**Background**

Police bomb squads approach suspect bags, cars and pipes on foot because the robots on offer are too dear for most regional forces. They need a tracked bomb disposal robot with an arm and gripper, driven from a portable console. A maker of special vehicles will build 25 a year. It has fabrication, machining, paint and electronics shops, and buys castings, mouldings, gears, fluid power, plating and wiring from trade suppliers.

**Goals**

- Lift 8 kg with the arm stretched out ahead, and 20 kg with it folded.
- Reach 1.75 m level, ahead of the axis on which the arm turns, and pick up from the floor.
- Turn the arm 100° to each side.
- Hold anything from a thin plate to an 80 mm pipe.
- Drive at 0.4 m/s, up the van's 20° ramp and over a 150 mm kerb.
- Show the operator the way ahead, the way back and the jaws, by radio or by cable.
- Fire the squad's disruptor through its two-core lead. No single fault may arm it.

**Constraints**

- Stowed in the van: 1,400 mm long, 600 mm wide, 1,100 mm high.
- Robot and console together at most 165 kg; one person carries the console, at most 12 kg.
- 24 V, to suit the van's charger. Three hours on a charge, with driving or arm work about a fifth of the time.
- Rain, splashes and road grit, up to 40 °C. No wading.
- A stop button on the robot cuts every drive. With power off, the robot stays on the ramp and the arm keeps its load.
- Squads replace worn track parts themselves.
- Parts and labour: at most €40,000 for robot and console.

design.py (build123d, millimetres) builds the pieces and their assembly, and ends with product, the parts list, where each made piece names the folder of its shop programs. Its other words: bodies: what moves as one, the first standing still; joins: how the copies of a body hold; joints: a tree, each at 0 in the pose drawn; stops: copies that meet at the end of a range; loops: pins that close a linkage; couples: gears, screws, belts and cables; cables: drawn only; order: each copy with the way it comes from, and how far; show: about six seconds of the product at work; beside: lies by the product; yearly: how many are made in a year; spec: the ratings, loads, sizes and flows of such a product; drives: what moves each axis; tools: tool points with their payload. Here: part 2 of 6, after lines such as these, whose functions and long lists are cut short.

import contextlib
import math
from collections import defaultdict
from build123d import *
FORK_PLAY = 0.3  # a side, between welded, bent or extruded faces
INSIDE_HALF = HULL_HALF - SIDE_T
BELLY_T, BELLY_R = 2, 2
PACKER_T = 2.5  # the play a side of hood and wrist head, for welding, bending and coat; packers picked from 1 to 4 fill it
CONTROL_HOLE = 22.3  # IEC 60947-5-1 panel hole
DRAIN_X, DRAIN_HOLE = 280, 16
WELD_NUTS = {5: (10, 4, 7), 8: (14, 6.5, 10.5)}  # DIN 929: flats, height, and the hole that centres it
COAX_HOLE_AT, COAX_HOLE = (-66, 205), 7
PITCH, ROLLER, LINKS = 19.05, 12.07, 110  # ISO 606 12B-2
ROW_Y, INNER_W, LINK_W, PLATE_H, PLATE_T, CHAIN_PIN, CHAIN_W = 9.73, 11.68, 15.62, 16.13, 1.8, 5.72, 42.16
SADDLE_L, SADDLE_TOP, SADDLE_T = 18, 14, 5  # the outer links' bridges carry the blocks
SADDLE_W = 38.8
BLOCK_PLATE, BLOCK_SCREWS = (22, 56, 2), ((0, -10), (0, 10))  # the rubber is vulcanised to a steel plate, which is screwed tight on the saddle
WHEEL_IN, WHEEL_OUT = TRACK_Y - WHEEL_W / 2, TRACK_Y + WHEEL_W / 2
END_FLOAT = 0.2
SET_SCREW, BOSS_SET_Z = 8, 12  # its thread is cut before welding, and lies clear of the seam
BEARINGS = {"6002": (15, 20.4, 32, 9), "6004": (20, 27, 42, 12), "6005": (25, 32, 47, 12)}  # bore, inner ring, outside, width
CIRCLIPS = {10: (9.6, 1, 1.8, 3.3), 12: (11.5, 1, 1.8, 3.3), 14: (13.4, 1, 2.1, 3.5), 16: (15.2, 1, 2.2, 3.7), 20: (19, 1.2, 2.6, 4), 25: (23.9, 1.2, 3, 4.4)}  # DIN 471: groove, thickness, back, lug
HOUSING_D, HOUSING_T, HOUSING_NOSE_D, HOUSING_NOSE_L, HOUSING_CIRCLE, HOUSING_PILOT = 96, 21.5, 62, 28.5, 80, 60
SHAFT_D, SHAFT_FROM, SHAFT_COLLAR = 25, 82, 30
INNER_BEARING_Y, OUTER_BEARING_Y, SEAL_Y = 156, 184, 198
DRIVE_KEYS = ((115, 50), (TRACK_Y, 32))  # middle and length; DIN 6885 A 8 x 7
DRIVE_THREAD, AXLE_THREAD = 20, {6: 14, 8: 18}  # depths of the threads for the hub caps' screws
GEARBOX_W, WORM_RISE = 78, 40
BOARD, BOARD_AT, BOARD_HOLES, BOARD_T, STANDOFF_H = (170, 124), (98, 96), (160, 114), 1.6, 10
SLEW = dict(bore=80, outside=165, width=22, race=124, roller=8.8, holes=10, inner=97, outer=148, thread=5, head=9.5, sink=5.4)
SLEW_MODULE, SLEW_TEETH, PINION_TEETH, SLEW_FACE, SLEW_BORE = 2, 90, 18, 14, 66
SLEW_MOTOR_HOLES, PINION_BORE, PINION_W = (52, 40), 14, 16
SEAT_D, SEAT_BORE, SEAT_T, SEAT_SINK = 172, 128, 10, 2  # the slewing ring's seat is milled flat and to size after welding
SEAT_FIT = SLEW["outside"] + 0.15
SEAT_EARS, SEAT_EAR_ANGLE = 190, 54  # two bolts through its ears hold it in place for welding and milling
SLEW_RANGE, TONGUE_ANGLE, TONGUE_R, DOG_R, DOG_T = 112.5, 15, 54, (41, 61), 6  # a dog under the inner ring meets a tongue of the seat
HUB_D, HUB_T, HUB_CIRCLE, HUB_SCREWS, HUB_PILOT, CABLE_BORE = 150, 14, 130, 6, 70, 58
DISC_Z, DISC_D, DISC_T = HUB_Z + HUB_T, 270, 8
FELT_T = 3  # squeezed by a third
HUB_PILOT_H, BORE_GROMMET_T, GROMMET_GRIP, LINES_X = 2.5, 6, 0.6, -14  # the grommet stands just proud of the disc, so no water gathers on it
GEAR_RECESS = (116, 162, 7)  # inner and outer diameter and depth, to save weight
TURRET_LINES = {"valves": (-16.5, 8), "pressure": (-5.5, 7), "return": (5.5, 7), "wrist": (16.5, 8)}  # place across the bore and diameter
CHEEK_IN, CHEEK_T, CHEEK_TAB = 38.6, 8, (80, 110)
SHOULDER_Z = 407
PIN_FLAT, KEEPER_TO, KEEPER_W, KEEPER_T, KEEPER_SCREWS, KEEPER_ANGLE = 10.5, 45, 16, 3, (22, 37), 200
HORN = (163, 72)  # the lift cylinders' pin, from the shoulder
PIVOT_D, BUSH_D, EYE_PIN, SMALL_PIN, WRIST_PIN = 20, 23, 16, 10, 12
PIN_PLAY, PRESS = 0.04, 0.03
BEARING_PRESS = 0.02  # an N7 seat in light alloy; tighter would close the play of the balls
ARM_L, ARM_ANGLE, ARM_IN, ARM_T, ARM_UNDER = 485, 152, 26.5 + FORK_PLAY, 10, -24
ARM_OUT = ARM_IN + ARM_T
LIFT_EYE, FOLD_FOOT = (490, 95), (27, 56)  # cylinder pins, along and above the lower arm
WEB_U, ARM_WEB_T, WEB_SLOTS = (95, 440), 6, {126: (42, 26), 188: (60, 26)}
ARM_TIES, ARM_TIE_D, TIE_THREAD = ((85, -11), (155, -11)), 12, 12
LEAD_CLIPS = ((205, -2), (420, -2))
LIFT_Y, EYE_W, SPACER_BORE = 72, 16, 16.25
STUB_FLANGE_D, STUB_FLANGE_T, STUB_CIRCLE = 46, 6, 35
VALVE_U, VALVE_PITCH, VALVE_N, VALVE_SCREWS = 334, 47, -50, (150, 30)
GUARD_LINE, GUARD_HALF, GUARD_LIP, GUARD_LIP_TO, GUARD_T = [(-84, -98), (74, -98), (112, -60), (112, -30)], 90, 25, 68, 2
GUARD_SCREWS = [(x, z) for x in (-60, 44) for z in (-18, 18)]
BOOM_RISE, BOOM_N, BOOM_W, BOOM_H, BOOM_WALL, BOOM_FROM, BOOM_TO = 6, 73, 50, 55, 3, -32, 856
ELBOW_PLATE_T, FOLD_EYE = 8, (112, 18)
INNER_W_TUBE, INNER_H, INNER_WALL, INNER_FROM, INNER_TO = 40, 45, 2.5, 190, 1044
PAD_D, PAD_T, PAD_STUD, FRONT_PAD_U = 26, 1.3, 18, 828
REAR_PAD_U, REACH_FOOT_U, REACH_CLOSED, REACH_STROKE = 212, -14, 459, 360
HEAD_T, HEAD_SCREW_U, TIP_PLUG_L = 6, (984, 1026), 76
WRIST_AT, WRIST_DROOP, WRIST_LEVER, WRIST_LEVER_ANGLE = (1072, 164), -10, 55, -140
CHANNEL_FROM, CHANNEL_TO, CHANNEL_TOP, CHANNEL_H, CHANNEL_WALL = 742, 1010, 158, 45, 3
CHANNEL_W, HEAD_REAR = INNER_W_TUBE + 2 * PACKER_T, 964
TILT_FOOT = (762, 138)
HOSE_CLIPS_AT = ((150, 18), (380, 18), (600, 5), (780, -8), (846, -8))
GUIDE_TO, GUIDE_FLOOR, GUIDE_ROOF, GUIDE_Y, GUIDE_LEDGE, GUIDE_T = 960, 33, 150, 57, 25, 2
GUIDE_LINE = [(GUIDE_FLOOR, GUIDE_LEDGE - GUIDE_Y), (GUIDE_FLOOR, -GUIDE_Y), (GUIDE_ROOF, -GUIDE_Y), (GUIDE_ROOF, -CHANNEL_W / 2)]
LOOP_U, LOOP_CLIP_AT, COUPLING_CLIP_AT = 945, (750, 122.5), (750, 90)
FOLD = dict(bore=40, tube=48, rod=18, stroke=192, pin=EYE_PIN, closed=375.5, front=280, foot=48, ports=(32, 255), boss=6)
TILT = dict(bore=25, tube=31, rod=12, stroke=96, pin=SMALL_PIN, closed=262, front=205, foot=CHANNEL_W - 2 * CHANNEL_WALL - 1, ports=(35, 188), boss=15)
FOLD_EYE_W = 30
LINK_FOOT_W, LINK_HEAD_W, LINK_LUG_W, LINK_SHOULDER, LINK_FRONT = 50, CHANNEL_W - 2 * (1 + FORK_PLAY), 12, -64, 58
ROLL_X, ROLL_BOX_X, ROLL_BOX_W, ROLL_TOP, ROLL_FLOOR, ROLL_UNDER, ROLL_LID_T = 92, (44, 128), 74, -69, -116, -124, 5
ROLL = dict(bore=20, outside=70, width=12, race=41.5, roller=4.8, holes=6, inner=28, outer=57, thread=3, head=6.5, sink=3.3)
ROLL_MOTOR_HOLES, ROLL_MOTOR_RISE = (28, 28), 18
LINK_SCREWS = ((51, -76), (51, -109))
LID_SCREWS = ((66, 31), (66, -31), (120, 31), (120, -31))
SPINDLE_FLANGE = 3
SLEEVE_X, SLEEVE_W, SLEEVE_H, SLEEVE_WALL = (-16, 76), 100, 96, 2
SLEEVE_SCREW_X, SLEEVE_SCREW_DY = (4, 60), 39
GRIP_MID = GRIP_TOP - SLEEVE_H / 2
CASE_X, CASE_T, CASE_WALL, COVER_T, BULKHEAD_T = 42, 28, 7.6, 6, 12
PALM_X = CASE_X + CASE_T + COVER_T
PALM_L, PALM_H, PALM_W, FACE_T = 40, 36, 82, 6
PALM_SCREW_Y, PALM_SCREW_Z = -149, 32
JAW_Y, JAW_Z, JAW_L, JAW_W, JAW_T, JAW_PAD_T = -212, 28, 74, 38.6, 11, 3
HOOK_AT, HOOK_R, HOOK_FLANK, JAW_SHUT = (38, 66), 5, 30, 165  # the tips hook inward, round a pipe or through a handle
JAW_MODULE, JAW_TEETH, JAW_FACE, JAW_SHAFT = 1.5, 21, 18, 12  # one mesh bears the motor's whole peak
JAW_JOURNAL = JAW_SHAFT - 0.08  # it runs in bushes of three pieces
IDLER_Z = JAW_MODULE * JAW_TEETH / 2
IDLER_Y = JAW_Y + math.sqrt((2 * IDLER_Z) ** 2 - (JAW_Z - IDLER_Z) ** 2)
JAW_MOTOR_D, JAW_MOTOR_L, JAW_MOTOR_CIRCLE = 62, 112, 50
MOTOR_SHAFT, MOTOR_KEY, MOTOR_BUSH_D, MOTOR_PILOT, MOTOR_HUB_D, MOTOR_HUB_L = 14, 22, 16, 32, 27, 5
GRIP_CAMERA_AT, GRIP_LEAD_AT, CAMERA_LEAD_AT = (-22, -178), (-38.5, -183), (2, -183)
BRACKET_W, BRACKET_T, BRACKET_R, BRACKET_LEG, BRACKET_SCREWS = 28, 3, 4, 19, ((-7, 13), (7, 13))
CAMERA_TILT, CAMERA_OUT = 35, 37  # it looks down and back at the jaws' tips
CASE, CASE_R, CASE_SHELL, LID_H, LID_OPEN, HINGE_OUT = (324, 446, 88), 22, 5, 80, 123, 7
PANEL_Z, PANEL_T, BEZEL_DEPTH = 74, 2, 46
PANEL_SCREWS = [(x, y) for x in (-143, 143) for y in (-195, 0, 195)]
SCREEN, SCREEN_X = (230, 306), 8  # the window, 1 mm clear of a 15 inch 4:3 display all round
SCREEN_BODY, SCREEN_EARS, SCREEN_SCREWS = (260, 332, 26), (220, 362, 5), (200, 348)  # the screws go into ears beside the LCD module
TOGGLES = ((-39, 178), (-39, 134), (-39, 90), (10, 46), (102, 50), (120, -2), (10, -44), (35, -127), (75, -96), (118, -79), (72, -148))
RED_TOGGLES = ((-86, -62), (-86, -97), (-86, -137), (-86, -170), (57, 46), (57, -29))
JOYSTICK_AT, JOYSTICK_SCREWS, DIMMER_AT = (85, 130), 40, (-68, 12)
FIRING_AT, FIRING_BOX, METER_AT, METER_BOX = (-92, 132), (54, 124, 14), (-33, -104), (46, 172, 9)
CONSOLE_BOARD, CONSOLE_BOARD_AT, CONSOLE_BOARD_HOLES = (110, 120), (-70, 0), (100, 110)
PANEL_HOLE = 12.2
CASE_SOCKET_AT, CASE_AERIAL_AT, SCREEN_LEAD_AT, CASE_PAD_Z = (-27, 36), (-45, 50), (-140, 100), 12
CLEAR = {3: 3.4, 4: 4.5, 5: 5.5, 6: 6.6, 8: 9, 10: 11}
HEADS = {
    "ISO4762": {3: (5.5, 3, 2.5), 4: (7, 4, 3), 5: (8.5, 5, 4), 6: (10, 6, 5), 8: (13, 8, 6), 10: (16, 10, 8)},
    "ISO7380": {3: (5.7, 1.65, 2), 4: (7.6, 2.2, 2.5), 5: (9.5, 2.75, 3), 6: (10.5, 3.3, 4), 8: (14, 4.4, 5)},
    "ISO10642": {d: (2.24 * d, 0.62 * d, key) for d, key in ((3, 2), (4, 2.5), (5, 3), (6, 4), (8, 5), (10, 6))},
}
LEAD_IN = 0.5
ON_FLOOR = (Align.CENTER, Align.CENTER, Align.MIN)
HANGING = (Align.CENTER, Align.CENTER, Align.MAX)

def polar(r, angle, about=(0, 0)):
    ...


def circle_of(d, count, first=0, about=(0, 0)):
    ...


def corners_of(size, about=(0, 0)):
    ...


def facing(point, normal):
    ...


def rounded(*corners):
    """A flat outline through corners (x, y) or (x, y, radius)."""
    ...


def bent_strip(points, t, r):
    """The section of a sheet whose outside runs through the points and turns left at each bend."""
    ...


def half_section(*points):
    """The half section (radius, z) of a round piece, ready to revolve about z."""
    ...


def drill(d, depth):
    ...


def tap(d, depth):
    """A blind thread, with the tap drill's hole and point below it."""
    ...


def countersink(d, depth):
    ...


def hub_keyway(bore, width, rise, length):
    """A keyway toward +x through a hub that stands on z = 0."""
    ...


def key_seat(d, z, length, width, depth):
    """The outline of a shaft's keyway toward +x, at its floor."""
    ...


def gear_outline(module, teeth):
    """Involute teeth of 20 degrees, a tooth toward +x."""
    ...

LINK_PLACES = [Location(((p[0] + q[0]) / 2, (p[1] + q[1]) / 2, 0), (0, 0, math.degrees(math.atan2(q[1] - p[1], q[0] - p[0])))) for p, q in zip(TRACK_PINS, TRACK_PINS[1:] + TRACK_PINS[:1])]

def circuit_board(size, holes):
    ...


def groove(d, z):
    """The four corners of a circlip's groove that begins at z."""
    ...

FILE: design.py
def make_bearing_housing():
    seat, width = (BEARINGS["6005"][2] - BEARING_PRESS) / 2, BEARINGS["6005"][3]
    inner, outer, back = INNER_BEARING_Y + width - INSIDE_HALF, OUTER_BEARING_Y - INSIDE_HALF, -HOUSING_T - 2.5
    r, nose, pilot = HOUSING_D / 2, HOUSING_NOSE_D / 2, HOUSING_PILOT / 2 - 0.03
    with BuildPart() as housing:
        outside = [(pilot - LEAD_IN, back), (pilot, back + LEAD_IN), (pilot, -HOUSING_T), (r - LEAD_IN, -HOUSING_T), (r, LEAD_IN - HOUSING_T), (r, -LEAD_IN), (r - LEAD_IN, 0), (nose, 0), (nose, HOUSING_NOSE_L - 1), (nose - 1, HOUSING_NOSE_L)]
        bore = [(seat + LEAD_IN, HOUSING_NOSE_L), (seat, HOUSING_NOSE_L - LEAD_IN), (seat, outer), (seat - 2.5, outer), (seat - 2.5, inner), (seat, inner), (seat, back + LEAD_IN), (seat + LEAD_IN, back)]
        revolve(half_section(*outside, *bore), Axis.Z)
        with Locations(*circle_of(HOUSING_CIRCLE, 4, 45)):
            drill(CLEAR[8], HOUSING_T)
    return housing.part


def make_drive_shaft():
    r, collar, end = SHAFT_D / 2, SHAFT_COLLAR / 2, WHEEL_OUT - 0.5
    seat, foot = r + 0.005, OUTER_BEARING_Y + BEARINGS["6005"][3]  # k5
    with BuildPart() as shaft:
        revolve(half_section((0, SHAFT_FROM), (r - 1, SHAFT_FROM), (r - 0.01, SHAFT_FROM + 1), (r - 0.01, INNER_BEARING_Y - 1.3), *groove(SHAFT_D, INNER_BEARING_Y - 1.3)[1:3], (seat, INNER_BEARING_Y), (seat, foot), (collar, foot), (collar, WHEEL_IN - 2), (collar - 0.8, WHEEL_IN), (r - 0.01, WHEEL_IN), (r - 0.01, end - LEAD_IN), (r - LEAD_IN, end), (0, end)), Axis.Z)
        for middle, length in DRIVE_KEYS:
            extrude(key_seat(SHAFT_D, middle, length, 8, 4), amount=5, dir=(1, 0, 0), mode=Mode.SUBTRACT)
        with Locations((0, 0, end)):
            tap(10, DRIVE_THREAD)
    return shaft.part


# ---------------------------------------------------------------- turret


def sector(inner, outer, middle, angle):
    ends = [middle + side * angle / 2 for side in (-1, 0, 1)]
    edges = [Edge.make_three_point_arc(*[polar(r, a) for a in ends]) for r in (inner, outer)]
    face = Face(Wire(edges + [Edge.make_line(polar(inner, a), polar(outer, a)) for a in ends[::2]]))
    return face if face.normal_at().Z > 0 else -face


def make_slewing_seat():
    with BuildPart() as seat:
        with BuildSketch():
            Circle(SEAT_D / 2)
            SlotCenterToCenter(SEAT_EARS, 20, rotation=SEAT_EAR_ANGLE)
            with Locations(*circle_of(SEAT_EARS, 2, SEAT_EAR_ANGLE)):
                Circle(CLEAR[6] / 2, mode=Mode.SUBTRACT)
            Circle(SEAT_BORE / 2, mode=Mode.SUBTRACT)
            add(sector(TONGUE_R, SEAT_BORE / 2 + 1, 0, TONGUE_ANGLE))
        extrude(amount=SEAT_T)
        with Locations((0, 0, SEAT_T)):
            drill(SEAT_FIT, SEAT_SINK)
            drill(SEAT_BORE + 2, SEAT_SINK + 1)  # the inner ring runs clear of the tongue
            with Locations(*circle_of(SLEW["outer"], SLEW["holes"], 90)):
                drill(SLEW["thread"], SEAT_T)
    return seat.part


DOG_SCREWS = circle_of(SLEW["inner"], SLEW["holes"])[4:7]


def make_turret_dog():
    with BuildPart() as dog:
        with BuildSketch():
            add(sector(*DOG_R, 180, 360 - 2 * SLEW_RANGE - TONGUE_ANGLE))
        extrude(amount=DOG_T)
        with Locations(*[(*p, DOG_T) for p in DOG_SCREWS]):
            drill(CLEAR[5], DOG_T)
    return dog.part


def make_turret_gear():
    pilot, bore = SLEW["bore"] / 2 - 0.02, SLEW_BORE / 2
    with BuildPart() as gear:
        extrude(Pos(0, 0, 1) * gear_outline(SLEW_MODULE, SLEW_TEETH), amount=SLEW_FACE)
        revolve(half_section((0, -3), (pilot - LEAD_IN, -3), (pilot, LEAD_IN - 3), (pilot, 0), (GEAR_RECESS[0] / 2, 0), (GEAR_RECESS[0] / 2, 1), (0, 1)), Axis.Z)
        revolve(half_section((0, -3), (bore, -3), (bore, 1 + SLEW_FACE - LEAD_IN), (bore + LEAD_IN, 1 + SLEW_FACE), (0, 1 + SLEW_FACE)), Axis.Z, mode=Mode.SUBTRACT)
        with BuildSketch(Plane.XY.offset(1)):
            Circle(GEAR_RECESS[1] / 2)
            Circle(GEAR_RECESS[0] / 2, mode=Mode.SUBTRACT)
        extrude(amount=GEAR_RECESS[2], mode=Mode.SUBTRACT)
        with Locations((0, 0, 1 + SLEW_FACE)):
            with Locations(*circle_of(SLEW["inner"], SLEW["holes"])):
                drill(CLEAR[5], 1 + SLEW_FACE)
            with Locations(*circle_of(SLEW["outer"], SLEW["holes"])):
                drill(14, SLEW_FACE)  # a key reaches the outer ring's screws
            with Locations(*circle_of(144, SLEW["holes"], 180 / SLEW["holes"])):
                drill(20, SLEW_FACE)  # to save weight
    return gear.part


ROOT_R = 0.5  # in the keyways and shoulders of hardened gears


def keyed_gear(module, teeth, width, bore, key, rise, hub_d=0, hub_l=0):
    r, low = bore / 2, -hub_l
    with BuildPart() as gear:
        extrude(gear_outline(module, teeth), amount=width)
        if hub_l:
            Cylinder(hub_d / 2, hub_l, align=HANGING)
        revolve(half_section((0, low), (r + 0.3, low), (r, low + 0.3), (r, width - 0.3), (r + 0.3, width), (0, width)), Axis.Z, mode=Mode.SUBTRACT)
        with BuildSketch(Plane.XY.offset(low)):
            RectangleRounded(r + rise, key, ROOT_R, align=(Align.MIN, Align.CENTER))
        extrude(amount=width + hub_l, mode=Mode.SUBTRACT)
    return gear.part


def make_turret_pinion():
    return keyed_gear(SLEW_MODULE, PINION_TEETH, PINION_W, PINION_BORE, 5, 2.3)


def make_turret_hub():
    bore, low, high, r = CABLE_BORE / 2, SLEW_BORE / 2 - 0.03, HUB_PILOT / 2 - 0.15, HUB_D / 2
    top = HUB_T + HUB_PILOT_H
    with BuildPart() as hub:
        revolve(half_section((bore + 1, -3), (low - LEAD_IN, -3), (low, LEAD_IN - 3), (low, 0), (r - LEAD_IN, 0), (r, LEAD_IN), (r, HUB_T - LEAD_IN), (r - LEAD_IN, HUB_T), (high, HUB_T), (high, top - LEAD_IN), (high - LEAD_IN, top), (bore + 1, top), (bore, top - 1), (bore, -2)), Axis.Z)
        with Locations((0, 0, HUB_T)):
            with Locations(*circle_of(SLEW["inner"], SLEW["holes"])):
                drill(CLEAR[5], HUB_T)
                drill(10, 6)
            with Locations(*circle_of(HUB_CIRCLE, HUB_SCREWS)):
                drill(6, HUB_T)
    return hub.part


def make_turret_disc():
    with BuildPart() as disc:
        with BuildSketch():
            Circle(DISC_D / 2)
            Circle(HUB_PILOT / 2, mode=Mode.SUBTRACT)
            with Locations(*[(sum(CHEEK_TAB) / 2, side * (CHEEK_IN + CHEEK_T / 2)) for side in (-1, 1)]):
                Rectangle(CHEEK_TAB[1] - CHEEK_TAB[0] + 0.2, CHEEK_T + 0.2, mode=Mode.SUBTRACT)  # the cheeks' tabs
        extrude(amount=DISC_T)
        with Locations(*[(*p, DISC_T) for p in circle_of(HUB_CIRCLE, HUB_SCREWS)]):
            countersink(6, DISC_T)
    return disc.part


def make_turret_seal():
    with BuildPart() as seal:
        with BuildSketch():
            Circle(HUB_D / 2 + 16)
            Circle(HUB_D / 2 + 4, mode=Mode.SUBTRACT)
        extrude(amount=FELT_T)
    return seal.part


def make_bore_grommet():
    """It shuts the top of the turret's bore, bedded in sealant, and its holes grip the lines."""
    with BuildPart() as grommet:
        with BuildSketch():
            Circle((HUB_PILOT + GROMMET_GRIP) / 2)
            for y, d in TURRET_LINES.values():  # each goes in through a knife cut, which is glued, and which the disc's bore squeezes shut
                with Locations((LINES_X, y)):
                    Circle((d - GROMMET_GRIP) / 2, mode=Mode.SUBTRACT)
        extrude(amount=BORE_GROMMET_T)
    return grommet.part


def make_turret_cheek():
    foot = DISC_Z + DISC_T - SHOULDER_Z
    tab = [(CHEEK_TAB[0], foot), (CHEEK_TAB[0], foot - 6), (CHEEK_TAB[1], foot - 6), (CHEEK_TAB[1], foot)]
    horn = [(122, foot), (187, 26, 70), (HORN[0] + 19, HORN[1] + 18, 16), (HORN[0] - 18, HORN[1] + 18, 16), (138, 26, 40), (55, 18, 100)]
    with BuildPart() as cheek:
        with BuildSketch():
            add(rounded((-56, foot), *tab, *horn, (-26, 32, 30)))
        extrude(amount=CHEEK_T)
        with Locations((0, 0, CHEEK_T)):
            drill(PIVOT_D, CHEEK_T)
        with Locations((*HORN, CHEEK_T)):
            drill(EYE_PIN, CHEEK_T)
        with Locations(*[(*polar(r, KEEPER_ANGLE), CHEEK_T) for r in KEEPER_SCREWS]):
            drill(4, CHEEK_T)
    return cheek.part


def make_pin_keeper():
    """Its end lies against the flat of the shoulder pin's head."""
    half = KEEPER_W / 2
    with BuildPart() as keeper:
        with BuildSketch():
            add(rounded((PIN_FLAT, -half), (KEEPER_TO, -half, 4), (KEEPER_TO, half, 4), (PIN_FLAT, half)))
            with Locations(*[(r, 0) for r in KEEPER_SCREWS]):
                Circle(CLEAR[4] / 2, mode=Mode.SUBTRACT)
        extrude(amount=KEEPER_T)
    return keeper.part


# ---------------------------------------------------------------- arm


def headed_pin(d, grip, head):
    r, end = (d - PIN_PLAY) / 2, -grip - CIRCLIPS[d][1] - 2.5
    notch = [(min(x, r), -z) for x, z in groove(d, grip)]
    with BuildPart() as pin:
        revolve(half_section((0, 3), (head / 2 - LEAD_IN, 3), (head / 2, 3 - LEAD_IN), (head / 2, 0), (r, 0), *notch, (r, end + 0.8), (r - 0.8, end), (0, end)), Axis.Z)
    return pin.part


SHOULDER_GRIP, ELBOW_GRIP = 2 * (CHEEK_IN + CHEEK_T + FORK_PLAY), 2 * (ARM_OUT + FORK_PLAY)
WRIST_GRIP, HEEL_GRIP, CHANNEL_GRIP = (width + 2 * FORK_PLAY for width in (CHANNEL_W + 2 * HEAD_T, BOOM_W, CHANNEL_W))


def make_shoulder_pin():
    with BuildPart() as pin:
        add(headed_pin(PIVOT_D, SHOULDER_GRIP, 25))
        with Locations((PIN_FLAT, 0, 0)):
            Box(PIVOT_D, PIVOT_D, PIVOT_D, align=(Align.MIN, Align.CENTER, Align.CENTER), mode=Mode.SUBTRACT)
    return pin.part


def make_elbow_pin():
    return headed_pin(PIVOT_D, ELBOW_GRIP, 25)


def make_wrist_pin():
    return headed_pin(WRIST_PIN, WRIST_GRIP, 22)


def make_heel_pin():
    return headed_pin(SMALL_PIN, HEEL_GRIP, 15)


def make_channel_pin():
    return headed_pin(SMALL_PIN, CHANNEL_GRIP, 15)


CLEVIS_W = 24


def make_clevis_pin():
    return headed_pin(SMALL_PIN, CLEVIS_W + END_FLOAT, 15)


def grooved_pin(half_length, notch):
    r = (EYE_PIN - PIN_PLAY) / 2
    half = [*[(min(x, r), z) for x, z in notch], (r, half_length - 0.8), (r - 0.8, half_length), (0, half_length)]
    with BuildPart() as pin:
        revolve(half_section(*half, *[(x, -z) for x, z in half[::-1]]), Axis.Z)
    return pin.part


E_CLIP = (12, 23, 1.3)  # DIN 6799: groove, outside, thickness
EYE_OUT = LIFT_Y + EYE_W / 2 + END_FLOAT


def e_groove(z):
    return [(EYE_PIN / 2, z), (E_CLIP[0] / 2, z), (E_CLIP[0] / 2, z + 1.5), (EYE_PIN / 2, z + 1.5)]


def make_horn_pin():
    return grooved_pin(EYE_OUT + 3.5, groove(EYE_PIN, EYE_OUT))


def make_fold_foot_pin():
    return grooved_pin(ARM_OUT, e_groove(FOLD["foot"] / 2 + 0.5))


def make_fold_eye_pin():
    return grooved_pin(BOOM_W / 2, e_groove(FOLD_EYE_W / 2 + END_FLOAT))


def make_horn_spacer():
    length = LIFT_Y - EYE_W / 2 - CHEEK_IN - CHEEK_T - 2 * END_FLOAT
    with BuildPart() as spacer:
        revolve(half_section((SPACER_BORE / 2, 0), (11.5, 0), (12, LEAD_IN), (12, length - LEAD_IN), (11.5, length), (SPACER_BORE / 2, length)), Axis.Z)
    return spacer.part


def make_lift_stub():
    """Its spigot takes the cylinder's force into the arm plate, and its flange the moment."""
    r, shoulder, end = (EYE_PIN - PIN_PLAY) / 2, LIFT_Y - EYE_W / 2 - ARM_OUT, EYE_OUT + 3.5 - ARM_OUT
    spigot, rim, foot = (PIVOT_D - PIN_PLAY) / 2, STUB_FLANGE_D / 2, LEAD_IN - ARM_T
    flange = [(spigot, 0), (rim, 0), (rim, STUB_FLANGE_T - LEAD_IN), (rim - LEAD_IN, STUB_FLANGE_T), (12, STUB_FLANGE_T)]
    notch = [(min(x, r), z) for x, z in groove(EYE_PIN, EYE_OUT - ARM_OUT)]
    with BuildPart() as stub:
        revolve(half_section((0, foot), (spigot - LEAD_IN, foot), (spigot, foot + LEAD_IN), *flange, (12, shoulder - 1), (11, shoulder), (r, shoulder), *notch, (r, end - 0.8), (r - 0.8, end), (0, end)), Axis.Z)
        with Locations(*[(*p, STUB_FLANGE_T) for p in circle_of(STUB_CIRCLE, 4, 45)]):
            drill(CLEAR[5], STUB_FLANGE_T)
    return stub.part


def arm_plate(clips):
    u, n = LIFT_EYE
    head = [(ARM_L + 26, ARM_UNDER, 24), (u + 24, n + 24, 24), (u - 19, n + 24, 24), (u - 44, 64, 30)]
    foot = [(72, 28, 25), (FOLD_FOOT[0] + 17, FOLD_FOOT[1] + 17, 15), (FOLD_FOOT[0] - 18, FOLD_FOOT[1] + 17, 15), (-21, 6, 22), (-21, ARM_UNDER, 21)]
    with BuildPart() as plate:
        with BuildSketch():
            add(rounded(*head, *foot))
        extrude(amount=ARM_T)
        with Locations((0, 0, ARM_T), (ARM_L, 0, ARM_T)):
            drill(BUSH_D - PRESS, ARM_T)
        with Locations((*FOLD_FOOT, ARM_T)):
            drill(EYE_PIN, ARM_T)
        with Locations((u, n, ARM_T)):
            drill(PIVOT_D, ARM_T)
            with Locations(*circle_of(STUB_CIRCLE, 4, 45)):
                drill(5, ARM_T)
        with Locations(*[(*p, ARM_T) for p in ARM_TIES]):
            drill(CLEAR[4], ARM_T)
        for p in clips:
            with Locations((*p, ARM_T)):
                drill(3, ARM_T)
    return plate.part


def make_right_arm_plate():
    return arm_plate(clips=())


def make_left_arm_plate():
    return arm_plate(LEAD_CLIPS)


def make_arm_tie():
    with BuildPart() as tie:
        Cylinder(ARM_TIE_D / 2, 2 * ARM_IN)
        with Locations((0, 0, ARM_IN), facing((0, 0, -ARM_IN), (0, 0, -1))):
            tap(4, TIE_THREAD)
    return tie.part


def make_valve_guard():
    (start, floor), top = GUARD_LINE[0], GUARD_LINE[0][1] + GUARD_LIP
    with BuildPart() as guard:
        extrude(bent_strip(GUARD_LINE, GUARD_T, GUARD_T), amount=GUARD_HALF - 3 * GUARD_T, both=True)
        trough = bent_strip([(top, GUARD_HALF), (floor, GUARD_HALF), (floor, -GUARD_HALF), (top, -GUARD_HALF)], GUARD_T, GUARD_T)
        extrude(Plane.YZ.offset(start) * trough, amount=GUARD_LIP_TO - start, dir=(1, 0, 0))
        with Locations(*[facing((x, floor, z), (0, -1, 0)) for x, z in GUARD_SCREWS]):
            drill(CLEAR[4], GUARD_T)
    return guard.part


def make_arm_web():
    with BuildPart() as web:
        with BuildSketch():
            with Locations((sum(WEB_U) / 2, 0)):
                Rectangle(WEB_U[1] - WEB_U[0], 2 * ARM_IN)
            for u, size in WEB_SLOTS.items():
                with Locations((u, 0)):
                    RectangleRounded(*size, 6, mode=Mode.SUBTRACT)  # the elbow cylinder's hoses rise through these
            with Locations(*corners_of(VALVE_SCREWS, (VALVE_U, 0))):
                Circle(CLEAR[6] / 2, mode=Mode.SUBTRACT)
        extrude(amount=ARM_WEB_T)
    return web.part


TUBE_R = 3


def pad_seats(u, w, h):
    return [facing((u, side * h / 2, 0), (0, side, 0)) for side in (-1, 1)] + [facing((u, 0, side * w / 2), (0, 0, side)) for side in (-1, 1)]


def boom_tube(start, end, w, h, wall):
    with BuildSketch(Plane.YZ.offset(start)) as section:
        RectangleRounded(h, w, TUBE_R)
        Rectangle(h - 2 * wall, w - 2 * wall, mode=Mode.SUBTRACT)
    extrude(section.sketch, amount=end - start)


def make_boom():
    with BuildPart() as boom:
        boom_tube(BOOM_FROM, BOOM_TO, BOOM_W, BOOM_H, BOOM_WALL)
        with Locations(*pad_seats(FRONT_PAD_U, BOOM_W, BOOM_H)):
            drill(PAD_STUD, BOOM_WALL)
        with Locations((REACH_FOOT_U, 0, BOOM_W / 2)):
            drill(SMALL_PIN, BOOM_W)
        with Locations(*[facing((*p, -BOOM_W / 2), (0, 0, -1)) for p in HOSE_CLIPS_AT]):
            drill(3, BOOM_WALL)
    return boom.part


def make_inner_boom():
    with BuildPart() as boom:
        boom_tube(INNER_FROM, INNER_TO, INNER_W_TUBE, INNER_H, INNER_WALL)
        with Locations(*pad_seats(REAR_PAD_U, INNER_W_TUBE, INNER_H)):
            drill(PAD_STUD, INNER_WALL)
        with Locations((REACH_FOOT_U + REACH_CLOSED, 0, INNER_W_TUBE / 2)):
            drill(SMALL_PIN - PRESS, INNER_W_TUBE)
        with Locations(*[(u, 0, INNER_W_TUBE / 2) for u in HEAD_SCREW_U]):
            drill(CLEAR[8], INNER_W_TUBE)
    return boom.part


def make_slide_pad():
    stud = PAD_STUD / 2 + 0.04
    with BuildPart() as pad:
        revolve(half_section((0, -BOOM_WALL), (stud - 0.3, -BOOM_WALL), (stud, 0.3 - BOOM_WALL), (stud, 0), (PAD_D / 2, 0), (PAD_D / 2, PAD_T - LEAD_IN), (PAD_D / 2 - 2, PAD_T), (0, PAD_T)), Axis.Z)
    return pad.part


def make_elbow_plate():
    top = BOOM_N - BOOM_H / 2
    with BuildPart() as plate:
        with BuildSketch():
            add(rounded((BOOM_FROM + 2, top), (-20, -24, 20), (FOLD_EYE[0] + 16, FOLD_EYE[1] - 18, 16), (FOLD_EYE[0] + 28, top)))
        extrude(amount=ELBOW_PLATE_T)
        with Locations((0, 0, ELBOW_PLATE_T)):
            drill(PIVOT_D, ELBOW_PLATE_T)
        with Locations((*FOLD_EYE, ELBOW_PLATE_T)):
            drill(EYE_PIN, ELBOW_PLATE_T)
    return plate.part


def make_tip_plug():
    w, h = INNER_W_TUBE - 2 * (INNER_WALL + FORK_PLAY), INNER_H - 2 * (INNER_WALL + FORK_PLAY)
    with BuildPart() as plug:
        with Locations((INNER_TO - TIP_PLUG_L / 2, 0, 0)):
            Box(TIP_PLUG_L, h, w)
        with Locations(*[(u, 0, w / 2) for u in HEAD_SCREW_U]):
            drill(8, w)
    return plug.part


def make_head_plate():
    u, n = WRIST_AT
    under, rear = BOOM_N - INNER_H / 2, HEAD_REAR
    with BuildPart() as plate:
        with BuildSketch():
            add(rounded((rear, under, 3), (INNER_TO, under, 3), (INNER_TO + 6, n - 56, 4), (u + 28, n - 56, 18), (u + 30, n + 4, 10), (u + 4, n + 22, 30), (u - 30, n + 26, 8), (u - 56, CHANNEL_TOP, 12), (rear, CHANNEL_TOP, 3)))
            with Locations(*[(x, BOOM_N) for x in HEAD_SCREW_U]):
                Circle(CLEAR[8] / 2, mode=Mode.SUBTRACT)
        extrude(amount=HEAD_T)
        with Locations((u, n, HEAD_T)):
            drill(WRIST_PIN, HEAD_T)
    return plate.part


def make_head_packer():
    with BuildPart() as packer:
        with BuildSketch():
            with Locations(((HEAD_REAR + INNER_TO) / 2, 0)):
                RectangleRounded(INNER_TO - HEAD_REAR, INNER_H, 3)
            with Locations(*[(u, 0) for u in HEAD_SCREW_U]):
                Circle(CLEAR[8] / 2, mode=Mode.SUBTRACT)
        extrude(amount=PACKER_T)
    return packer.part


CHANNEL_SLOT, CHANNEL_SLOTS = (30, 19), [TILT_FOOT[0] + x + 1 for x in TILT["ports"]]


def make_wrist_channel():
    w, low = CHANNEL_W / 2, -CHANNEL_H
    section = rounded((low, -w), (0, -w), (0, w), (low, w), (low, w - CHANNEL_WALL), (-CHANNEL_WALL, w - CHANNEL_WALL), (-CHANNEL_WALL, CHANNEL_WALL - w), (low, CHANNEL_WALL - w))
    with BuildPart() as channel:
        extrude(Plane.YZ.offset(CHANNEL_FROM) * section, amount=CHANNEL_TO - CHANNEL_FROM, dir=(1, 0, 0))
        with BuildSketch(Plane.XZ):
            with Locations(*[(x, 0) for x in CHANNEL_SLOTS]):
                SlotOverall(*CHANNEL_SLOT)  # the cylinder's ports rise through these
        extrude(amount=CHANNEL_WALL, mode=Mode.SUBTRACT)
        with Locations((TILT_FOOT[0], TILT_FOOT[1] - CHANNEL_TOP, w)):
            drill(SMALL_PIN, 2 * w)
    return channel.part


def make_hose_guide():
    with BuildPart() as guide:
        extrude(Plane.YZ.offset(CHANNEL_FROM) * bent_strip(GUIDE_LINE, GUIDE_T, GUIDE_T), amount=GUIDE_TO - CHANNEL_FROM, dir=(1, 0, 0))
        with Locations(*[(*p, GUIDE_T - GUIDE_Y) for p in (LOOP_CLIP_AT, COUPLING_CLIP_AT)]):
            drill(CLEAR[3], GUIDE_T)
    return guide.part


# ---------------------------------------------------------------- wrist and gripper

LEVER_PIN = polar(WRIST_LEVER, WRIST_LEVER_ANGLE)
JAW_BUSH_D, LINK_REAR, LINK_SOLE, LINK_POCKET = 14, 2, -136, (33, 50)
ROLL_MOTOR_Y, ROLL_MOTOR_SINK = ROLL_FLOOR + ROLL_MOTOR_RISE, 5
LINK_LEAD, LEAD_SLOT, ROLL_RELIEF = (20, ROLL_MOTOR_Y), (11, 11), ROLL["race"] + 2.5


def make_wrist_link():
    x, y = LEVER_PIN
    foot = [(LINK_REAR, LINK_SOLE, 2), (ROLL_BOX_X[0] - 6, LINK_SOLE, 2), (ROLL_BOX_X[0] - 6, ROLL_FLOOR, 5.5), (LINK_FRONT, ROLL_FLOOR), (LINK_FRONT, ROLL_TOP - 0.5), (44, ROLL_TOP - 0.5, 5.5)]
    head = [(30, 18, 18), (-18, 18, 18), (-18, y + 10, 5.5)]
    lug = [(x - 10, y + 10, 10), (x - 10, y - 10, 10), (LINK_REAR, y - 22, 5.5)]
    with BuildPart() as link:
        extrude(rounded(*foot, *head, *lug), amount=LINK_FOOT_W / 2, both=True)
        for side in (-1, 1):  # thinned to pass between the head plates, and again for the cylinder's fork
            extrude(Pos(0, 0, side * LINK_HEAD_W / 2) * rounded((-70, LINK_SHOULDER), (70, LINK_SHOULDER), (70, 30), (-70, 30)), amount=10, dir=(0, 0, side), mode=Mode.SUBTRACT)
            extrude(Pos(0, 0, side * LINK_LUG_W / 2) * rounded((-70, -70), (LINK_REAR, -70), (LINK_REAR, -28, 10), (-30, 4), (-70, 4)), amount=20, dir=(0, 0, side), mode=Mode.SUBTRACT)
        with Locations((0, 0, LINK_HEAD_W / 2)):
            drill(JAW_BUSH_D - PRESS, LINK_HEAD_W)
        with Locations((x, y, LINK_LUG_W / 2)):
            drill(SMALL_PIN, LINK_LUG_W)
        with Locations(facing((LINK_FRONT, ROLL_MOTOR_Y, 0), (1, 0, 0))):  # room for the roll motor
            drill(*LINK_POCKET)
        with BuildSketch(Plane.XY.offset(-LINK_FOOT_W / 2)):  # the motor's lead slides in along this
            with Locations((LINK_FRONT, ROLL_MOTOR_Y)):
                SlotCenterToCenter(2 * (LINK_FRONT - LINK_LEAD[0]), LEAD_SLOT[0])
        extrude(amount=LEAD_SLOT[1], mode=Mode.SUBTRACT)
        with Locations(*[facing((*LINK_SCREWS[0], side * LINK_FOOT_W / 2), (0, 0, side)) for side in (-1, 1)]):
            tap(5, 12)
        with Locations((*LINK_SCREWS[1], LINK_FOOT_W / 2)):
            drill(5, LINK_FOOT_W)
    return link.part


def make_roll_housing():
    """Built with z up from its underside, and the roll axis at the origin."""
    rear, front, high = ROLL_BOX_X[0] - ROLL_X, ROLL_BOX_X[1] - ROLL_X, ROLL_TOP - ROLL_UNDER
    floor, wide, inside = ROLL_FLOOR - ROLL_UNDER, ROLL_BOX_W / 2, LINK_FOOT_W / 2 + 0.05
    with BuildPart() as housing:
        extrude(rounded((rear, -wide), (front, -wide, 4), (front, wide, 4), (rear, wide)), amount=high)
        extrude(Pos(0, 0, floor) * rounded((rear, -inside), (front - 7, -inside, 7.5), (front - 7, inside, 7.5), (rear, inside)), amount=high, mode=Mode.SUBTRACT)
        with Locations((0, 0, floor)):
            drill(ROLL["bore"] + 2, floor)
            with Locations(*circle_of(ROLL["outer"], ROLL["holes"], 90)):
                drill(3, floor)
        with Locations(facing((0, 0, 0), (0, 0, -1))):
            drill(ROLL_RELIEF, 1)  # the inner ring runs free
        with Locations(*[facing((*p, 0), (0, 0, -1)) for p in corners_of(ROLL_MOTOR_HOLES)]):
            drill(CLEAR[4], floor)
            drill(8, ROLL_MOTOR_SINK)
        with Locations(*[(x - ROLL_X, y, high) for x, y in LID_SCREWS]):
            tap(4, 9)
        with Locations(*[facing((x - ROLL_X, wide, y - ROLL_UNDER), (0, 1, 0)) for x, y in LINK_SCREWS]):
            drill(CLEAR[5], ROLL_BOX_W)
    return housing.part


def make_roll_lid():
    rear, front, wide = ROLL_BOX_X[0] + 4 - ROLL_X, ROLL_BOX_X[1] - ROLL_X, ROLL_BOX_W / 2
    with BuildPart() as lid:
        with BuildSketch():
            add(rounded((rear, -wide), (front, -wide, 4), (front, wide, 4), (rear, wide)))
            with Locations(*[(x - ROLL_X, y) for x, y in LID_SCREWS]):
                Circle(CLEAR[4] / 2, mode=Mode.SUBTRACT)
        extrude(amount=ROLL_LID_T)
        with Locations((0, 0, ROLL_LID_T)):
            drill(5, ROLL_LID_T)
    return lid.part


SPINDLE_PILOT, ROLL_SHAFT = 16, 10

def make_roll_spindle():
    r, top, pilot, bore = ROLL["bore"] / 2 - 0.01, ROLL["width"] + 3, SPINDLE_PILOT / 2 - 0.02, ROLL_SHAFT / 2
    low = -SPINDLE_FLANGE - 3
    with BuildPart() as spindle:
        revolve(half_section((bore, low), (pilot - LEAD_IN, low), (pilot, low + LEAD_IN), (pilot, -SPINDLE_FLANGE), (19, -SPINDLE_FLANGE), (19, 0), (r, 0), (r, top - LEAD_IN), (r - LEAD_IN, top), (bore + LEAD_IN, top), (bore, top - LEAD_IN)), Axis.Z)
        with Locations(*circle_of(ROLL["inner"], ROLL["holes"], 30)):
            drill(CLEAR[3], SPINDLE_FLANGE)
        with Locations((0, 0, low)):
            hub_keyway(ROLL_SHAFT, 3, 1.4, top - low)
    return spindle.part


# The gripper's plates are built as seen from the front: x to the robot's left, y up from the sleeve's middle, z forward.
JAW_AXES = [(side * JAW_Z, JAW_Y - GRIP_MID) for side in (-1, 1)]
IDLER_AXIS, MOTOR_AXIS = (-IDLER_Z, IDLER_Y - GRIP_MID), (IDLER_Z, IDLER_Y - GRIP_MID)
PALM_SCREWS = [(side * PALM_SCREW_Z, PALM_SCREW_Y - GRIP_MID) for side in (-1, 1)]
COVER_SCREWS = [(side * 10, -38) for side in (-1, 1)]
LEAD_HOLE, BRACKET_AT, CAMERA_HOLE = [(x, y - GRIP_MID) for x, y in (GRIP_LEAD_AT, GRIP_CAMERA_AT, CAMERA_LEAD_AT)]
JAW_MOTOR_SCREWS = circle_of(JAW_MOTOR_CIRCLE, 3, 0, MOTOR_AXIS)
CORE_W, CORE_H = SLEEVE_W - 2 * (SLEEVE_WALL + END_FLOAT), SLEEVE_H - 2 * (SLEEVE_WALL + FORK_PLAY)


def sleeve_screw_seats(z):
    return [facing((i * CORE_W / 2, j * SLEEVE_SCREW_DY, z), (i, 0, 0)) for i in (-1, 1) for j in (-1, 1)]


def make_gear_case():
    with BuildPart() as case:
        with BuildSketch():
            RectangleRounded(CORE_W, CORE_H, 2)
        extrude(amount=CASE_T)
        with BuildSketch(Plane.XY.offset(CASE_WALL)):
            with Locations(*JAW_AXES, IDLER_AXIS, MOTOR_AXIS):
                Circle(JAW_MODULE * (JAW_TEETH + 2) / 2 + 0.6)
        extrude(amount=CASE_T, mode=Mode.SUBTRACT)
        with Locations((0, 0, CASE_WALL)):
            with Locations(*JAW_AXES, IDLER_AXIS):
                drill(JAW_BUSH_D - PRESS, CASE_WALL)
            with Locations(MOTOR_AXIS):
                drill(MOTOR_PILOT, CASE_WALL)
        with Locations((0, 0, CASE_T)):
            with Locations(*JAW_MOTOR_SCREWS):
                drill(CLEAR[5], CASE_T)
                drill(9, 6)
            with Locations(*PALM_SCREWS, LEAD_HOLE):
                drill(CLEAR[6], CASE_T)
            with Locations(*COVER_SCREWS):
                tap(4, 12)
        with Locations(*sleeve_screw_seats(SLEEVE_SCREW_X[1] - CASE_X)[1::2]):
            tap(4, 7)
        with Locations(*sleeve_screw_seats(SLEEVE_SCREW_X[1] - CASE_X)[::2]):
            drill(4, 14)  # tapped through into the gear room
    return case.part


def make_gear_cover():
    with BuildPart() as cover:
        with BuildSketch():
            RectangleRounded(CORE_W, CORE_H, 2)
            with Locations(*PALM_SCREWS, LEAD_HOLE):
                Circle(CLEAR[6] / 2, mode=Mode.SUBTRACT)
        extrude(amount=COVER_T)
        with Locations((0, 0, COVER_T)):
            with Locations(*JAW_AXES, IDLER_AXIS):
                drill(JAW_BUSH_D - PRESS, COVER_T)
            with Locations(MOTOR_AXIS):
                drill(MOTOR_BUSH_D - PRESS, COVER_T)
            with Locations(*COVER_SCREWS):
                countersink(4, COVER_T)
    return cover.part


def make_motor_bulkhead():
    with BuildPart() as bulkhead:
        with BuildSketch():
            RectangleRounded(CORE_W, CORE_H, 2)
            with Locations(MOTOR_AXIS):
                Circle(JAW_MOTOR_D / 2 + FORK_PLAY, mode=Mode.SUBTRACT)
                Rectangle(JAW_MOTOR_D, 32, align=(Align.MIN, Align.CENTER), mode=Mode.SUBTRACT)  # it leaves no thin web at the edge
        extrude(amount=BULKHEAD_T)
        with Locations(*sleeve_screw_seats(BULKHEAD_T / 2)):
            tap(4, 7)
    return bulkhead.part


def make_gripper_sleeve():
    with BuildPart() as sleeve:
        with BuildSketch(Plane.XY.offset(SLEEVE_X[0])):
            RectangleRounded(SLEEVE_W, SLEEVE_H, SLEEVE_WALL)
            Rectangle(SLEEVE_W - 2 * SLEEVE_WALL, SLEEVE_H - 2 * SLEEVE_WALL, mode=Mode.SUBTRACT)
        extrude(amount=SLEEVE_X[1] - SLEEVE_X[0])
        with Locations(*[facing((SLEEVE_W / 2, side * SLEEVE_SCREW_DY, z), (1, 0, 0)) for side in (-1, 1) for z in SLEEVE_SCREW_X]):
            drill(CLEAR[4], SLEEVE_W)
    return sleeve.part


def make_palm():
    top, axis = SLEEVE_H / 2, ROLL_X - PALM_X
    with BuildPart() as palm:
        with Locations((0, top - PALM_H / 2, 0)):
            Box(PALM_W, PALM_H, PALM_L, align=ON_FLOOR)
        with Locations(*[(*p, PALM_L) for p in PALM_SCREWS]):
            drill(6, PALM_L)
        with Locations(facing((0, top, axis), (0, 1, 0))):
            drill(SPINDLE_PILOT, PALM_H)
        with Locations(*[facing((y, top - PALM_H, axis + x), (0, -1, 0)) for x, y in circle_of(ROLL["inner"], ROLL["holes"], 30)]):
            drill(CLEAR[3], PALM_H)
            drill(6, PALM_H - 17)
    return palm.part


def make_face_plate():
    top, low = SLEEVE_H / 2, -SLEEVE_H / 2
    with BuildPart() as plate:
        with BuildSketch():
            with Locations((0, (top + low) / 2)):
                RectangleRounded(PALM_W, top - low, 4)
            with Locations(*PALM_SCREWS):
                Circle(CLEAR[6] / 2, mode=Mode.SUBTRACT)
        extrude(amount=FACE_T)
        with Locations((*CAMERA_HOLE, FACE_T)):
            drill(COAX_HOLE, FACE_T)
        with Locations((*BRACKET_AT, FACE_T)):
            with Locations(*BRACKET_SCREWS):
                drill(4, FACE_T)
        with Locations(*[(*p, FACE_T) for p in JAW_AXES]):
            drill(JAW_BUSH_D - PRESS, FACE_T)
    return plate.part


BRACKET_LINE = [polar(CAMERA_OUT + 11, 90 + CAMERA_TILT), (0, 0), (BRACKET_LEG, 0)]
CAMERA_SEAT = facing((0, *polar(CAMERA_OUT, 90 + CAMERA_TILT)), (0, *polar(1, 180 + CAMERA_TILT)))


def make_camera_bracket():
    with BuildPart() as bracket:
        extrude(Plane.YZ * bent_strip(BRACKET_LINE, BRACKET_T, BRACKET_R), amount=BRACKET_W / 2, both=True)
        with Locations(*[(*p, BRACKET_T) for p in BRACKET_SCREWS]):
            drill(CLEAR[4], BRACKET_T)
        with Locations(CAMERA_SEAT):
            drill(CLEAR[6], BRACKET_T)
    return bracket.part


GEAR_X = CASE_X + CASE_WALL + 1.2  # a bush's flange and its float lie on either side of the jaw gears
JAW_X = PALM_X + END_FLOAT
JAW_KEY, JAW_KEY_TURN = 32, -90 / JAW_TEETH  # a quarter tooth, so that the four gears mesh with both jaws alike


def geared_shaft(end):
    r, rear = JAW_JOURNAL / 2, -7
    with BuildPart() as shaft:
        revolve(half_section((0, rear), (r - LEAD_IN, rear), (r, rear + LEAD_IN), (r, end - LEAD_IN), (r - LEAD_IN, end), (0, end)), Axis.Z)
        extrude(gear_outline(JAW_MODULE, JAW_TEETH), amount=JAW_FACE)
        fillet([e for e in shaft.edges().filter_by(GeomType.CIRCLE).filter_by_position(Axis.Z, 0, JAW_FACE) if abs(e.radius - r) < 0.01], ROOT_R)
    return shaft.part


def make_idler_gear():
    return geared_shaft(PALM_X - 0.5 - GEAR_X)


def make_jaw_shaft():
    with BuildPart() as shaft:
        add(geared_shaft(PALM_X + PALM_L + FACE_T - GEAR_X))
        extrude(Rot(0, 0, JAW_KEY_TURN) * key_seat(JAW_SHAFT, JAW_X + JAW_W / 2 - GEAR_X, JAW_KEY, 4, 2.5), amount=3, dir=polar(1, JAW_KEY_TURN), mode=Mode.SUBTRACT)
    return shaft.part


def make_motor_gear():
    return keyed_gear(JAW_MODULE, JAW_TEETH, JAW_FACE, MOTOR_SHAFT, 5, 2.3, MOTOR_HUB_D, MOTOR_HUB_L)


JAW_BACK = JAW_Z - JAW_PAD_T
JAW_GRIP = (14, 48)


def on_flank(r, run):
    """A point of the hook's flank, or of a line beside it: r from the tip's centre, and run toward the tip."""
    return polar(run, HOOK_FLANK, polar(r, HOOK_FLANK - 90, HOOK_AT))


def hook_corner(r):
    return on_flank(r, r / math.tan(math.radians(HOOK_FLANK / 2)))


TIP_PAD_LINE = [on_flank(HOOK_R + JAW_PAD_T, -13), hook_corner(HOOK_R + JAW_PAD_T), (HOOK_AT[0] - 16, JAW_L)]


def make_jaw():
    """Folded: x points out from the gripper and y up. Nearly half a turn brings the two tips together below it."""
    inner = JAW_BACK - JAW_T
    throat = on_flank(HOOK_R, (JAW_BACK - on_flank(HOOK_R, 0)[0]) / math.cos(math.radians(HOOK_FLANK)))
    with BuildPart() as jaw:
        extrude(rounded((*throat, 5.5), (*hook_corner(HOOK_R), HOOK_R), (inner, JAW_L - JAW_PAD_T, 5), (inner, 12, 6), (-12, 12, 12), (-12, -22, 16), (JAW_BACK, -22, 20)), amount=JAW_W / 2, both=True)
        with Locations((0, 0, JAW_W / 2)):
            drill(JAW_SHAFT, JAW_W)
        with Locations((0, 0, -JAW_W / 2)):
            hub_keyway(JAW_SHAFT, 4, 1.8, JAW_W)
    return jaw.part


def make_jaw_pad():
    with BuildPart() as pad:
        with BuildSketch():
            RectangleRounded(JAW_W - 1.5, JAW_GRIP[1] - JAW_GRIP[0], 2)
        extrude(amount=JAW_PAD_T)
    return pad.part


def make_tip_pad():
    with BuildPart() as pad:
        extrude(bent_strip(TIP_PAD_LINE, JAW_PAD_T, HOOK_R), amount=(JAW_W - 1.5) / 2, both=True)
    return pad.part


# ---------------------------------------------------------------- console

PANEL = (CASE[0] - 2 * CASE_SHELL - 1, CASE[1] - 2 * CASE_SHELL - 1)


def box_screws(at, size):
    return [(at[0], at[1] + side * (size[1] / 2 - 12)) for side in (-1, 1)]


def make_control_panel():
    with BuildPart() as panel:
        with BuildSketch():
            RectangleRounded(*PANEL, CASE_R - CASE_SHELL)
            with Locations(*PANEL_SCREWS, *corners_of((JOYSTICK_SCREWS,) * 2, JOYSTICK_AT), *box_screws(FIRING_AT, FIRING_BOX), *box_screws(METER_AT, METER_BOX)):
                Circle(CLEAR[4] / 2, mode=Mode.SUBTRACT)
            with Locations(*TOGGLES, *RED_TOGGLES, FIRING_AT, METER_AT, SCREEN_LEAD_AT):
                Circle(PANEL_HOLE / 2, mode=Mode.SUBTRACT)
            with Locations(JOYSTICK_AT):
                Circle(19.5, mode=Mode.SUBTRACT)
            with Locations(DIMMER_AT):
                Circle(CONTROL_HOLE / 2, mode=Mode.SUBTRACT)
        extrude(amount=PANEL_T)
    return panel.part


def make_screen_bezel():
    with BuildPart() as bezel:
        with BuildSketch():
            RectangleRounded(*PANEL, CASE_R - CASE_SHELL)
            with Locations((SCREEN_X, 0)):
                RectangleRounded(*SCREEN, 3, mode=Mode.SUBTRACT)
            with Locations(*PANEL_SCREWS[::3], *PANEL_SCREWS[2::3], *corners_of(SCREEN_SCREWS, (SCREEN_X, 0))):
                Circle(CLEAR[4] / 2, mode=Mode.SUBTRACT)
            with Locations(SCREEN_LEAD_AT):
                Circle(PANEL_HOLE / 2, mode=Mode.SUBTRACT)  # the screen's lead
        extrude(amount=PANEL_T)
    return bezel.part


def make_console_board():
    return circuit_board(CONSOLE_BOARD, CONSOLE_BOARD_HOLES)


# ---------------------------------------------------------------- standard parts


def turned(*points, mode=Mode.ADD):
    add(Solid.revolve(half_section(*points), 360, Axis.Z), mode=mode)


def hexagon(flats, low, high, mode=Mode.ADD):
    add(Solid.extrude(Pos(0, 0, low) * rounded(*circle_of(flats / math.cos(math.pi / 6), 6)), (0, 0, high - low)), mode=mode)


def rod(d, start, end, mode=Mode.ADD):
    run = Vector(end) - Vector(start)
    add(Solid.make_cylinder(d / 2, run.length, Plane(origin=start, z_dir=run)), mode=mode)


def slab(x, y, z, mode=Mode.ADD):
    add(Solid.make_box(x[1] - x[0], y[1] - y[0], z[1] - z[0], Plane(origin=(x[0], y[0], z[0]))), mode=mode)


def tapped(holes):
    """The threads of a bought unit: (seat, diameter, depth) each."""
    for seat, d, depth in holes:
        rod(d, seat.position, (seat * Pos(0, 0, -depth)).position, Mode.SUBTRACT)


def make_screw(standard, d, length):
    head, high, key = HEADS[standard][d]
    r, rim = d / 2, head / 2
    heads = {
        "ISO4762": [(r, 0), (rim, 0), (rim, 0.9 * high), (rim - 0.1 * high, high), (0, high)],
        "ISO7380": [(r, 0), (rim, 0), (rim, 0.15 * high), (0.72 * rim, 0.84 * high, 0.7 * rim), (0.42 * rim, high), (0, high)],
        "ISO10642": [(r, -high), (rim, 0), (0, 0)],
    }
    top = heads[standard][-1][1]
    with BuildPart() as screw:
        turned((0, -length), (r - 0.6, -length), (r, 0.6 - length), *heads[standard])
        hexagon(key, top - 0.55 * high, top, Mode.SUBTRACT)
    return screw.part


def make_set_screw():
    with BuildPart() as screw:
        turned((0, -SET_SCREW), (2.4, -SET_SCREW), (3, 0.6 - SET_SCREW), (3, 0), (0, 0))
        hexagon(3, -3, 0, Mode.SUBTRACT)
    return screw.part


def make_tension_bolt():
    with BuildPart() as bolt:
        turned((0, -TENSION_BOLT), (3.4, -TENSION_BOLT), (4, 0.6 - TENSION_BOLT), (4, 0), (0, 0))
        hexagon(13, 0, 5.3)
    return bolt.part


def make_nut(d, flats, high):
    with BuildPart() as nut:
        hexagon(flats, 0, high)
        rod(d, (0, 0, 0), (0, 0, high), Mode.SUBTRACT)
    return nut.part


def make_weld_nut(d):
    flats, high, hole = WELD_NUTS[d]
    with BuildPart() as nut:
        hexagon(flats, 0, high)
        rod(hole - 0.1, (0, 0, -0.8), (0, 0, 0))
        rod(d, (0, 0, -0.8), (0, 0, high), Mode.SUBTRACT)
    return nut.part


def make_ring(bore, outside, width, edge=0):
    with BuildPart() as ring:
        turned((bore / 2, 0, edge), (outside / 2, 0, edge), (outside / 2, width, edge), (bore / 2, width, edge))
    return ring.part


def make_grommet(bore, hole, wall):
    r, rim = hole / 2, hole / 2 + 1
    with BuildPart() as grommet:
        turned((bore / 2, -1.5), (r, -1.5), (rim, 0), (r, 0), (r, wall), (rim + 1, wall), (rim + 1, wall + 1.5, 1), (bore / 2, wall + 1.5))
    return grommet.part


def make_drain_plug():
    """Its bill lets water out of the hull, and splashes press it shut."""
    bore, root, tip = 8, BELLY_T + 1.5, BELLY_T + 11
    with BuildPart() as drain:
        extrude(Plane.YZ * rounded((-6, root), (6, root), (1, tip), (-1, tip)), amount=6, both=True)
        extrude(Plane.YZ * rounded((-bore / 2, root), (bore / 2, root), (0.05, tip), (-0.05, tip)), amount=bore / 2, both=True, mode=Mode.SUBTRACT)
        add(make_grommet(bore, DRAIN_HOLE, BELLY_T))
    return drain.part


def make_inner_ring(bearing):
    bore, inner, _, width = BEARINGS[bearing]
    return make_ring(bore, inner, width, 0.3)


def make_outer_ring(bearing):
    _, inner, outside, width = BEARINGS[bearing]
    return make_ring(inner + 0.6, outside, width, 0.3)


def make_bush(bore, outside, sleeve, flange, t):
    with BuildPart() as bush:
        turned((bore / 2, -sleeve), (outside / 2 - 0.3, -sleeve), (outside / 2, 0.6 - sleeve), (outside / 2, 0), (flange / 2, 0), (flange / 2, t), (bore / 2, t, 0.8 * t))
    return bush.part


def make_circlip(d):
    floor, t, back, lug = CIRCLIPS[d]
    gap = 0.18 * d + 0.8
    with BuildPart() as clip:
        with BuildSketch():
            with Locations((0, 0.2 * back)):
                Circle(floor / 2 + 0.8 * back)
            Rectangle(gap + 2 * lug, floor, align=(Align.CENTER, Align.MAX))
            Circle(floor / 2 + lug, mode=Mode.INTERSECT)
            Circle(floor / 2, mode=Mode.SUBTRACT)
            Rectangle(gap, floor, align=(Align.CENTER, Align.MAX), mode=Mode.SUBTRACT)
            with Locations(*[polar((floor + lug) / 2, -90 + side * math.degrees((gap + lug) / (floor + lug))) for side in (-1, 1)]):
                Circle(0.2 * lug, mode=Mode.SUBTRACT)
        extrude(amount=t)
    return clip.part


def make_e_clip():
    floor, outside, t = E_CLIP
    with BuildPart() as clip:
        with BuildSketch():
            Circle(outside / 2)
            Circle(floor / 2, mode=Mode.SUBTRACT)
            Polygon((0, 0), (outside, -0.6 * outside), (outside, 0.6 * outside), align=None, mode=Mode.SUBTRACT)
            Rectangle(outside, 0.87 * floor, align=(Align.MIN, Align.CENTER), mode=Mode.SUBTRACT)
        extrude(amount=t)
    return clip.part


def make_key(width, high, length):
    with BuildPart() as key:
        with BuildSketch():
            SlotOverall(length, width)
        extrude(amount=high)
    return key.part


def make_dowel():
    with BuildPart() as dowel:
        turned((0, 0), (4, 0), (5, 1), (5, INNER_W_TUBE - 1), (4, INNER_W_TUBE), (0, INNER_W_TUBE))
    return dowel.part


BATTERY_ROD, TENSION_BOLT = 180, 70


def make_battery_rod():
    with BuildPart() as stud:
        Cylinder(3, BATTERY_ROD, align=HANGING)
    return stud.part


def make_standoff():
    with BuildPart() as standoff:
        hexagon(5.5, 0, STANDOFF_H)
        Cylinder(1.5, 6, align=HANGING)
        tapped([(Pos(0, 0, STANDOFF_H), 3, 6)])
    return standoff.part


def make_shaft_seal():
    r, outside = SHAFT_COLLAR / 2, BEARINGS["6005"][2] / 2
    with BuildPart() as seal:
        turned((outside - 0.6, 0), (outside, 0.7), (outside, 6.3), (outside - 0.6, 7), (r + 1.5, 7), (r + 1.4, 5), (r, 2), (r + 1.6, 0.4), (r + 2.4, 1), (r + 2.1, 5), (outside - 2.4, 5), (outside - 2.4, 0))
    return seal.part


def make_roller_outer_ring(size):
    race, v, half = size["race"] / 2 + 0.25, 0.707 * size["roller"], size["width"] / 2
    with BuildPart() as ring:
        turned((race, 0), (size["outside"] / 2, 0), (size["outside"] / 2, 2 * half), (race, 2 * half), (race, half + v), (race + v, half), (race, half - v))
        with Locations(*[(*p, 2 * half) for p in circle_of(size["outer"], size["holes"])]):
            drill(CLEAR[size["thread"]], 2 * half)
            drill(size["head"], size["sink"])
    return ring.part


def inner_ring_threads(size):
    return [(Pos(*p, size["width"]), size["thread"], size["width"]) for p in circle_of(size["inner"], size["holes"])]


def make_roller_inner_ring(size):
    race, v, half = size["race"] / 2, 0.707 * size["roller"], size["width"] / 2
    with BuildPart() as ring:
        turned((size["bore"] / 2, 0), (race - 0.25, 0), (race - 0.25, half - v), (race, half - v), (race + v, half), (race, half + v), (race - 0.25, half + v), (race - 0.25, 2 * half), (size["bore"] / 2, 2 * half))
        tapped(inner_ring_threads(size))
    return ring.part


OUTWARD = Rot(90, 0, 0)  # from a link's frame to its block's
SADDLE_THREADS = [(place * OUTWARD * Pos(*p, SADDLE_TOP), 5, SADDLE_T) for place in LINK_PLACES[::2] for p in BLOCK_SCREWS]


def make_track_chain():
    with BuildSketch() as plate:
        SlotCenterToCenter(PITCH, PLATE_H)
    pins = [(side * PITCH / 2, 0) for side in (-1, 1)]
    with BuildPart() as inner:
        for side in (-1, 1):
            extrude(Pos(0, 0, side * INNER_W / 2) * plate.sketch, amount=side * (LINK_W - INNER_W) / 2)
        with Locations(*pins):
            Cylinder(ROLLER / 2, INNER_W)
            Cylinder(CHAIN_PIN / 2 + 0.04, LINK_W, mode=Mode.SUBTRACT)
    with BuildPart() as outer:
        extrude(plate.sketch, amount=PLATE_T, both=True)
        for side in (-1, 1):
            extrude(Pos(0, 0, side * SADDLE_W / 2) * plate.sketch, amount=-side * PLATE_T)
            slab((-SADDLE_L / 2, SADDLE_L / 2), (-SADDLE_TOP, 0), sorted((side * SADDLE_W / 2, side * (SADDLE_W / 2 - PLATE_T))))
        slab((-SADDLE_L / 2, SADDLE_L / 2), (-SADDLE_TOP, SADDLE_T - SADDLE_TOP), (-SADDLE_W / 2, SADDLE_W / 2))
        with Locations(*pins):
            Cylinder(CHAIN_PIN / 2, CHAIN_W)
        tapped([(OUTWARD * Pos(*p, SADDLE_TOP), 5, SADDLE_T) for p in BLOCK_SCREWS])
    links = [outer.part.solid().moved(place) for place in LINK_PLACES[::2]]
    links += [inner.part.solid().moved(place * Pos(0, 0, row)) for place in LINK_PLACES[1::2] for row in (-ROW_Y, ROW_Y)]
    return Part(Compound(links).wrapped)


# ---------------------------------------------------------------- gearmotors but for the jaws'

TRACK_MOTOR_D, TRACK_MOTOR_TO, OUTPUT_D, OUTPUT_RECESS = 82, 242, 40, 3
GEARBOX_THREADS = [(facing((*p, side * GEARBOX_W / 2), (0, 0, side)), 8, 16) for side in (-1, 1) for p in circle_of(HOUSING_CIRCLE, 4, 45)]
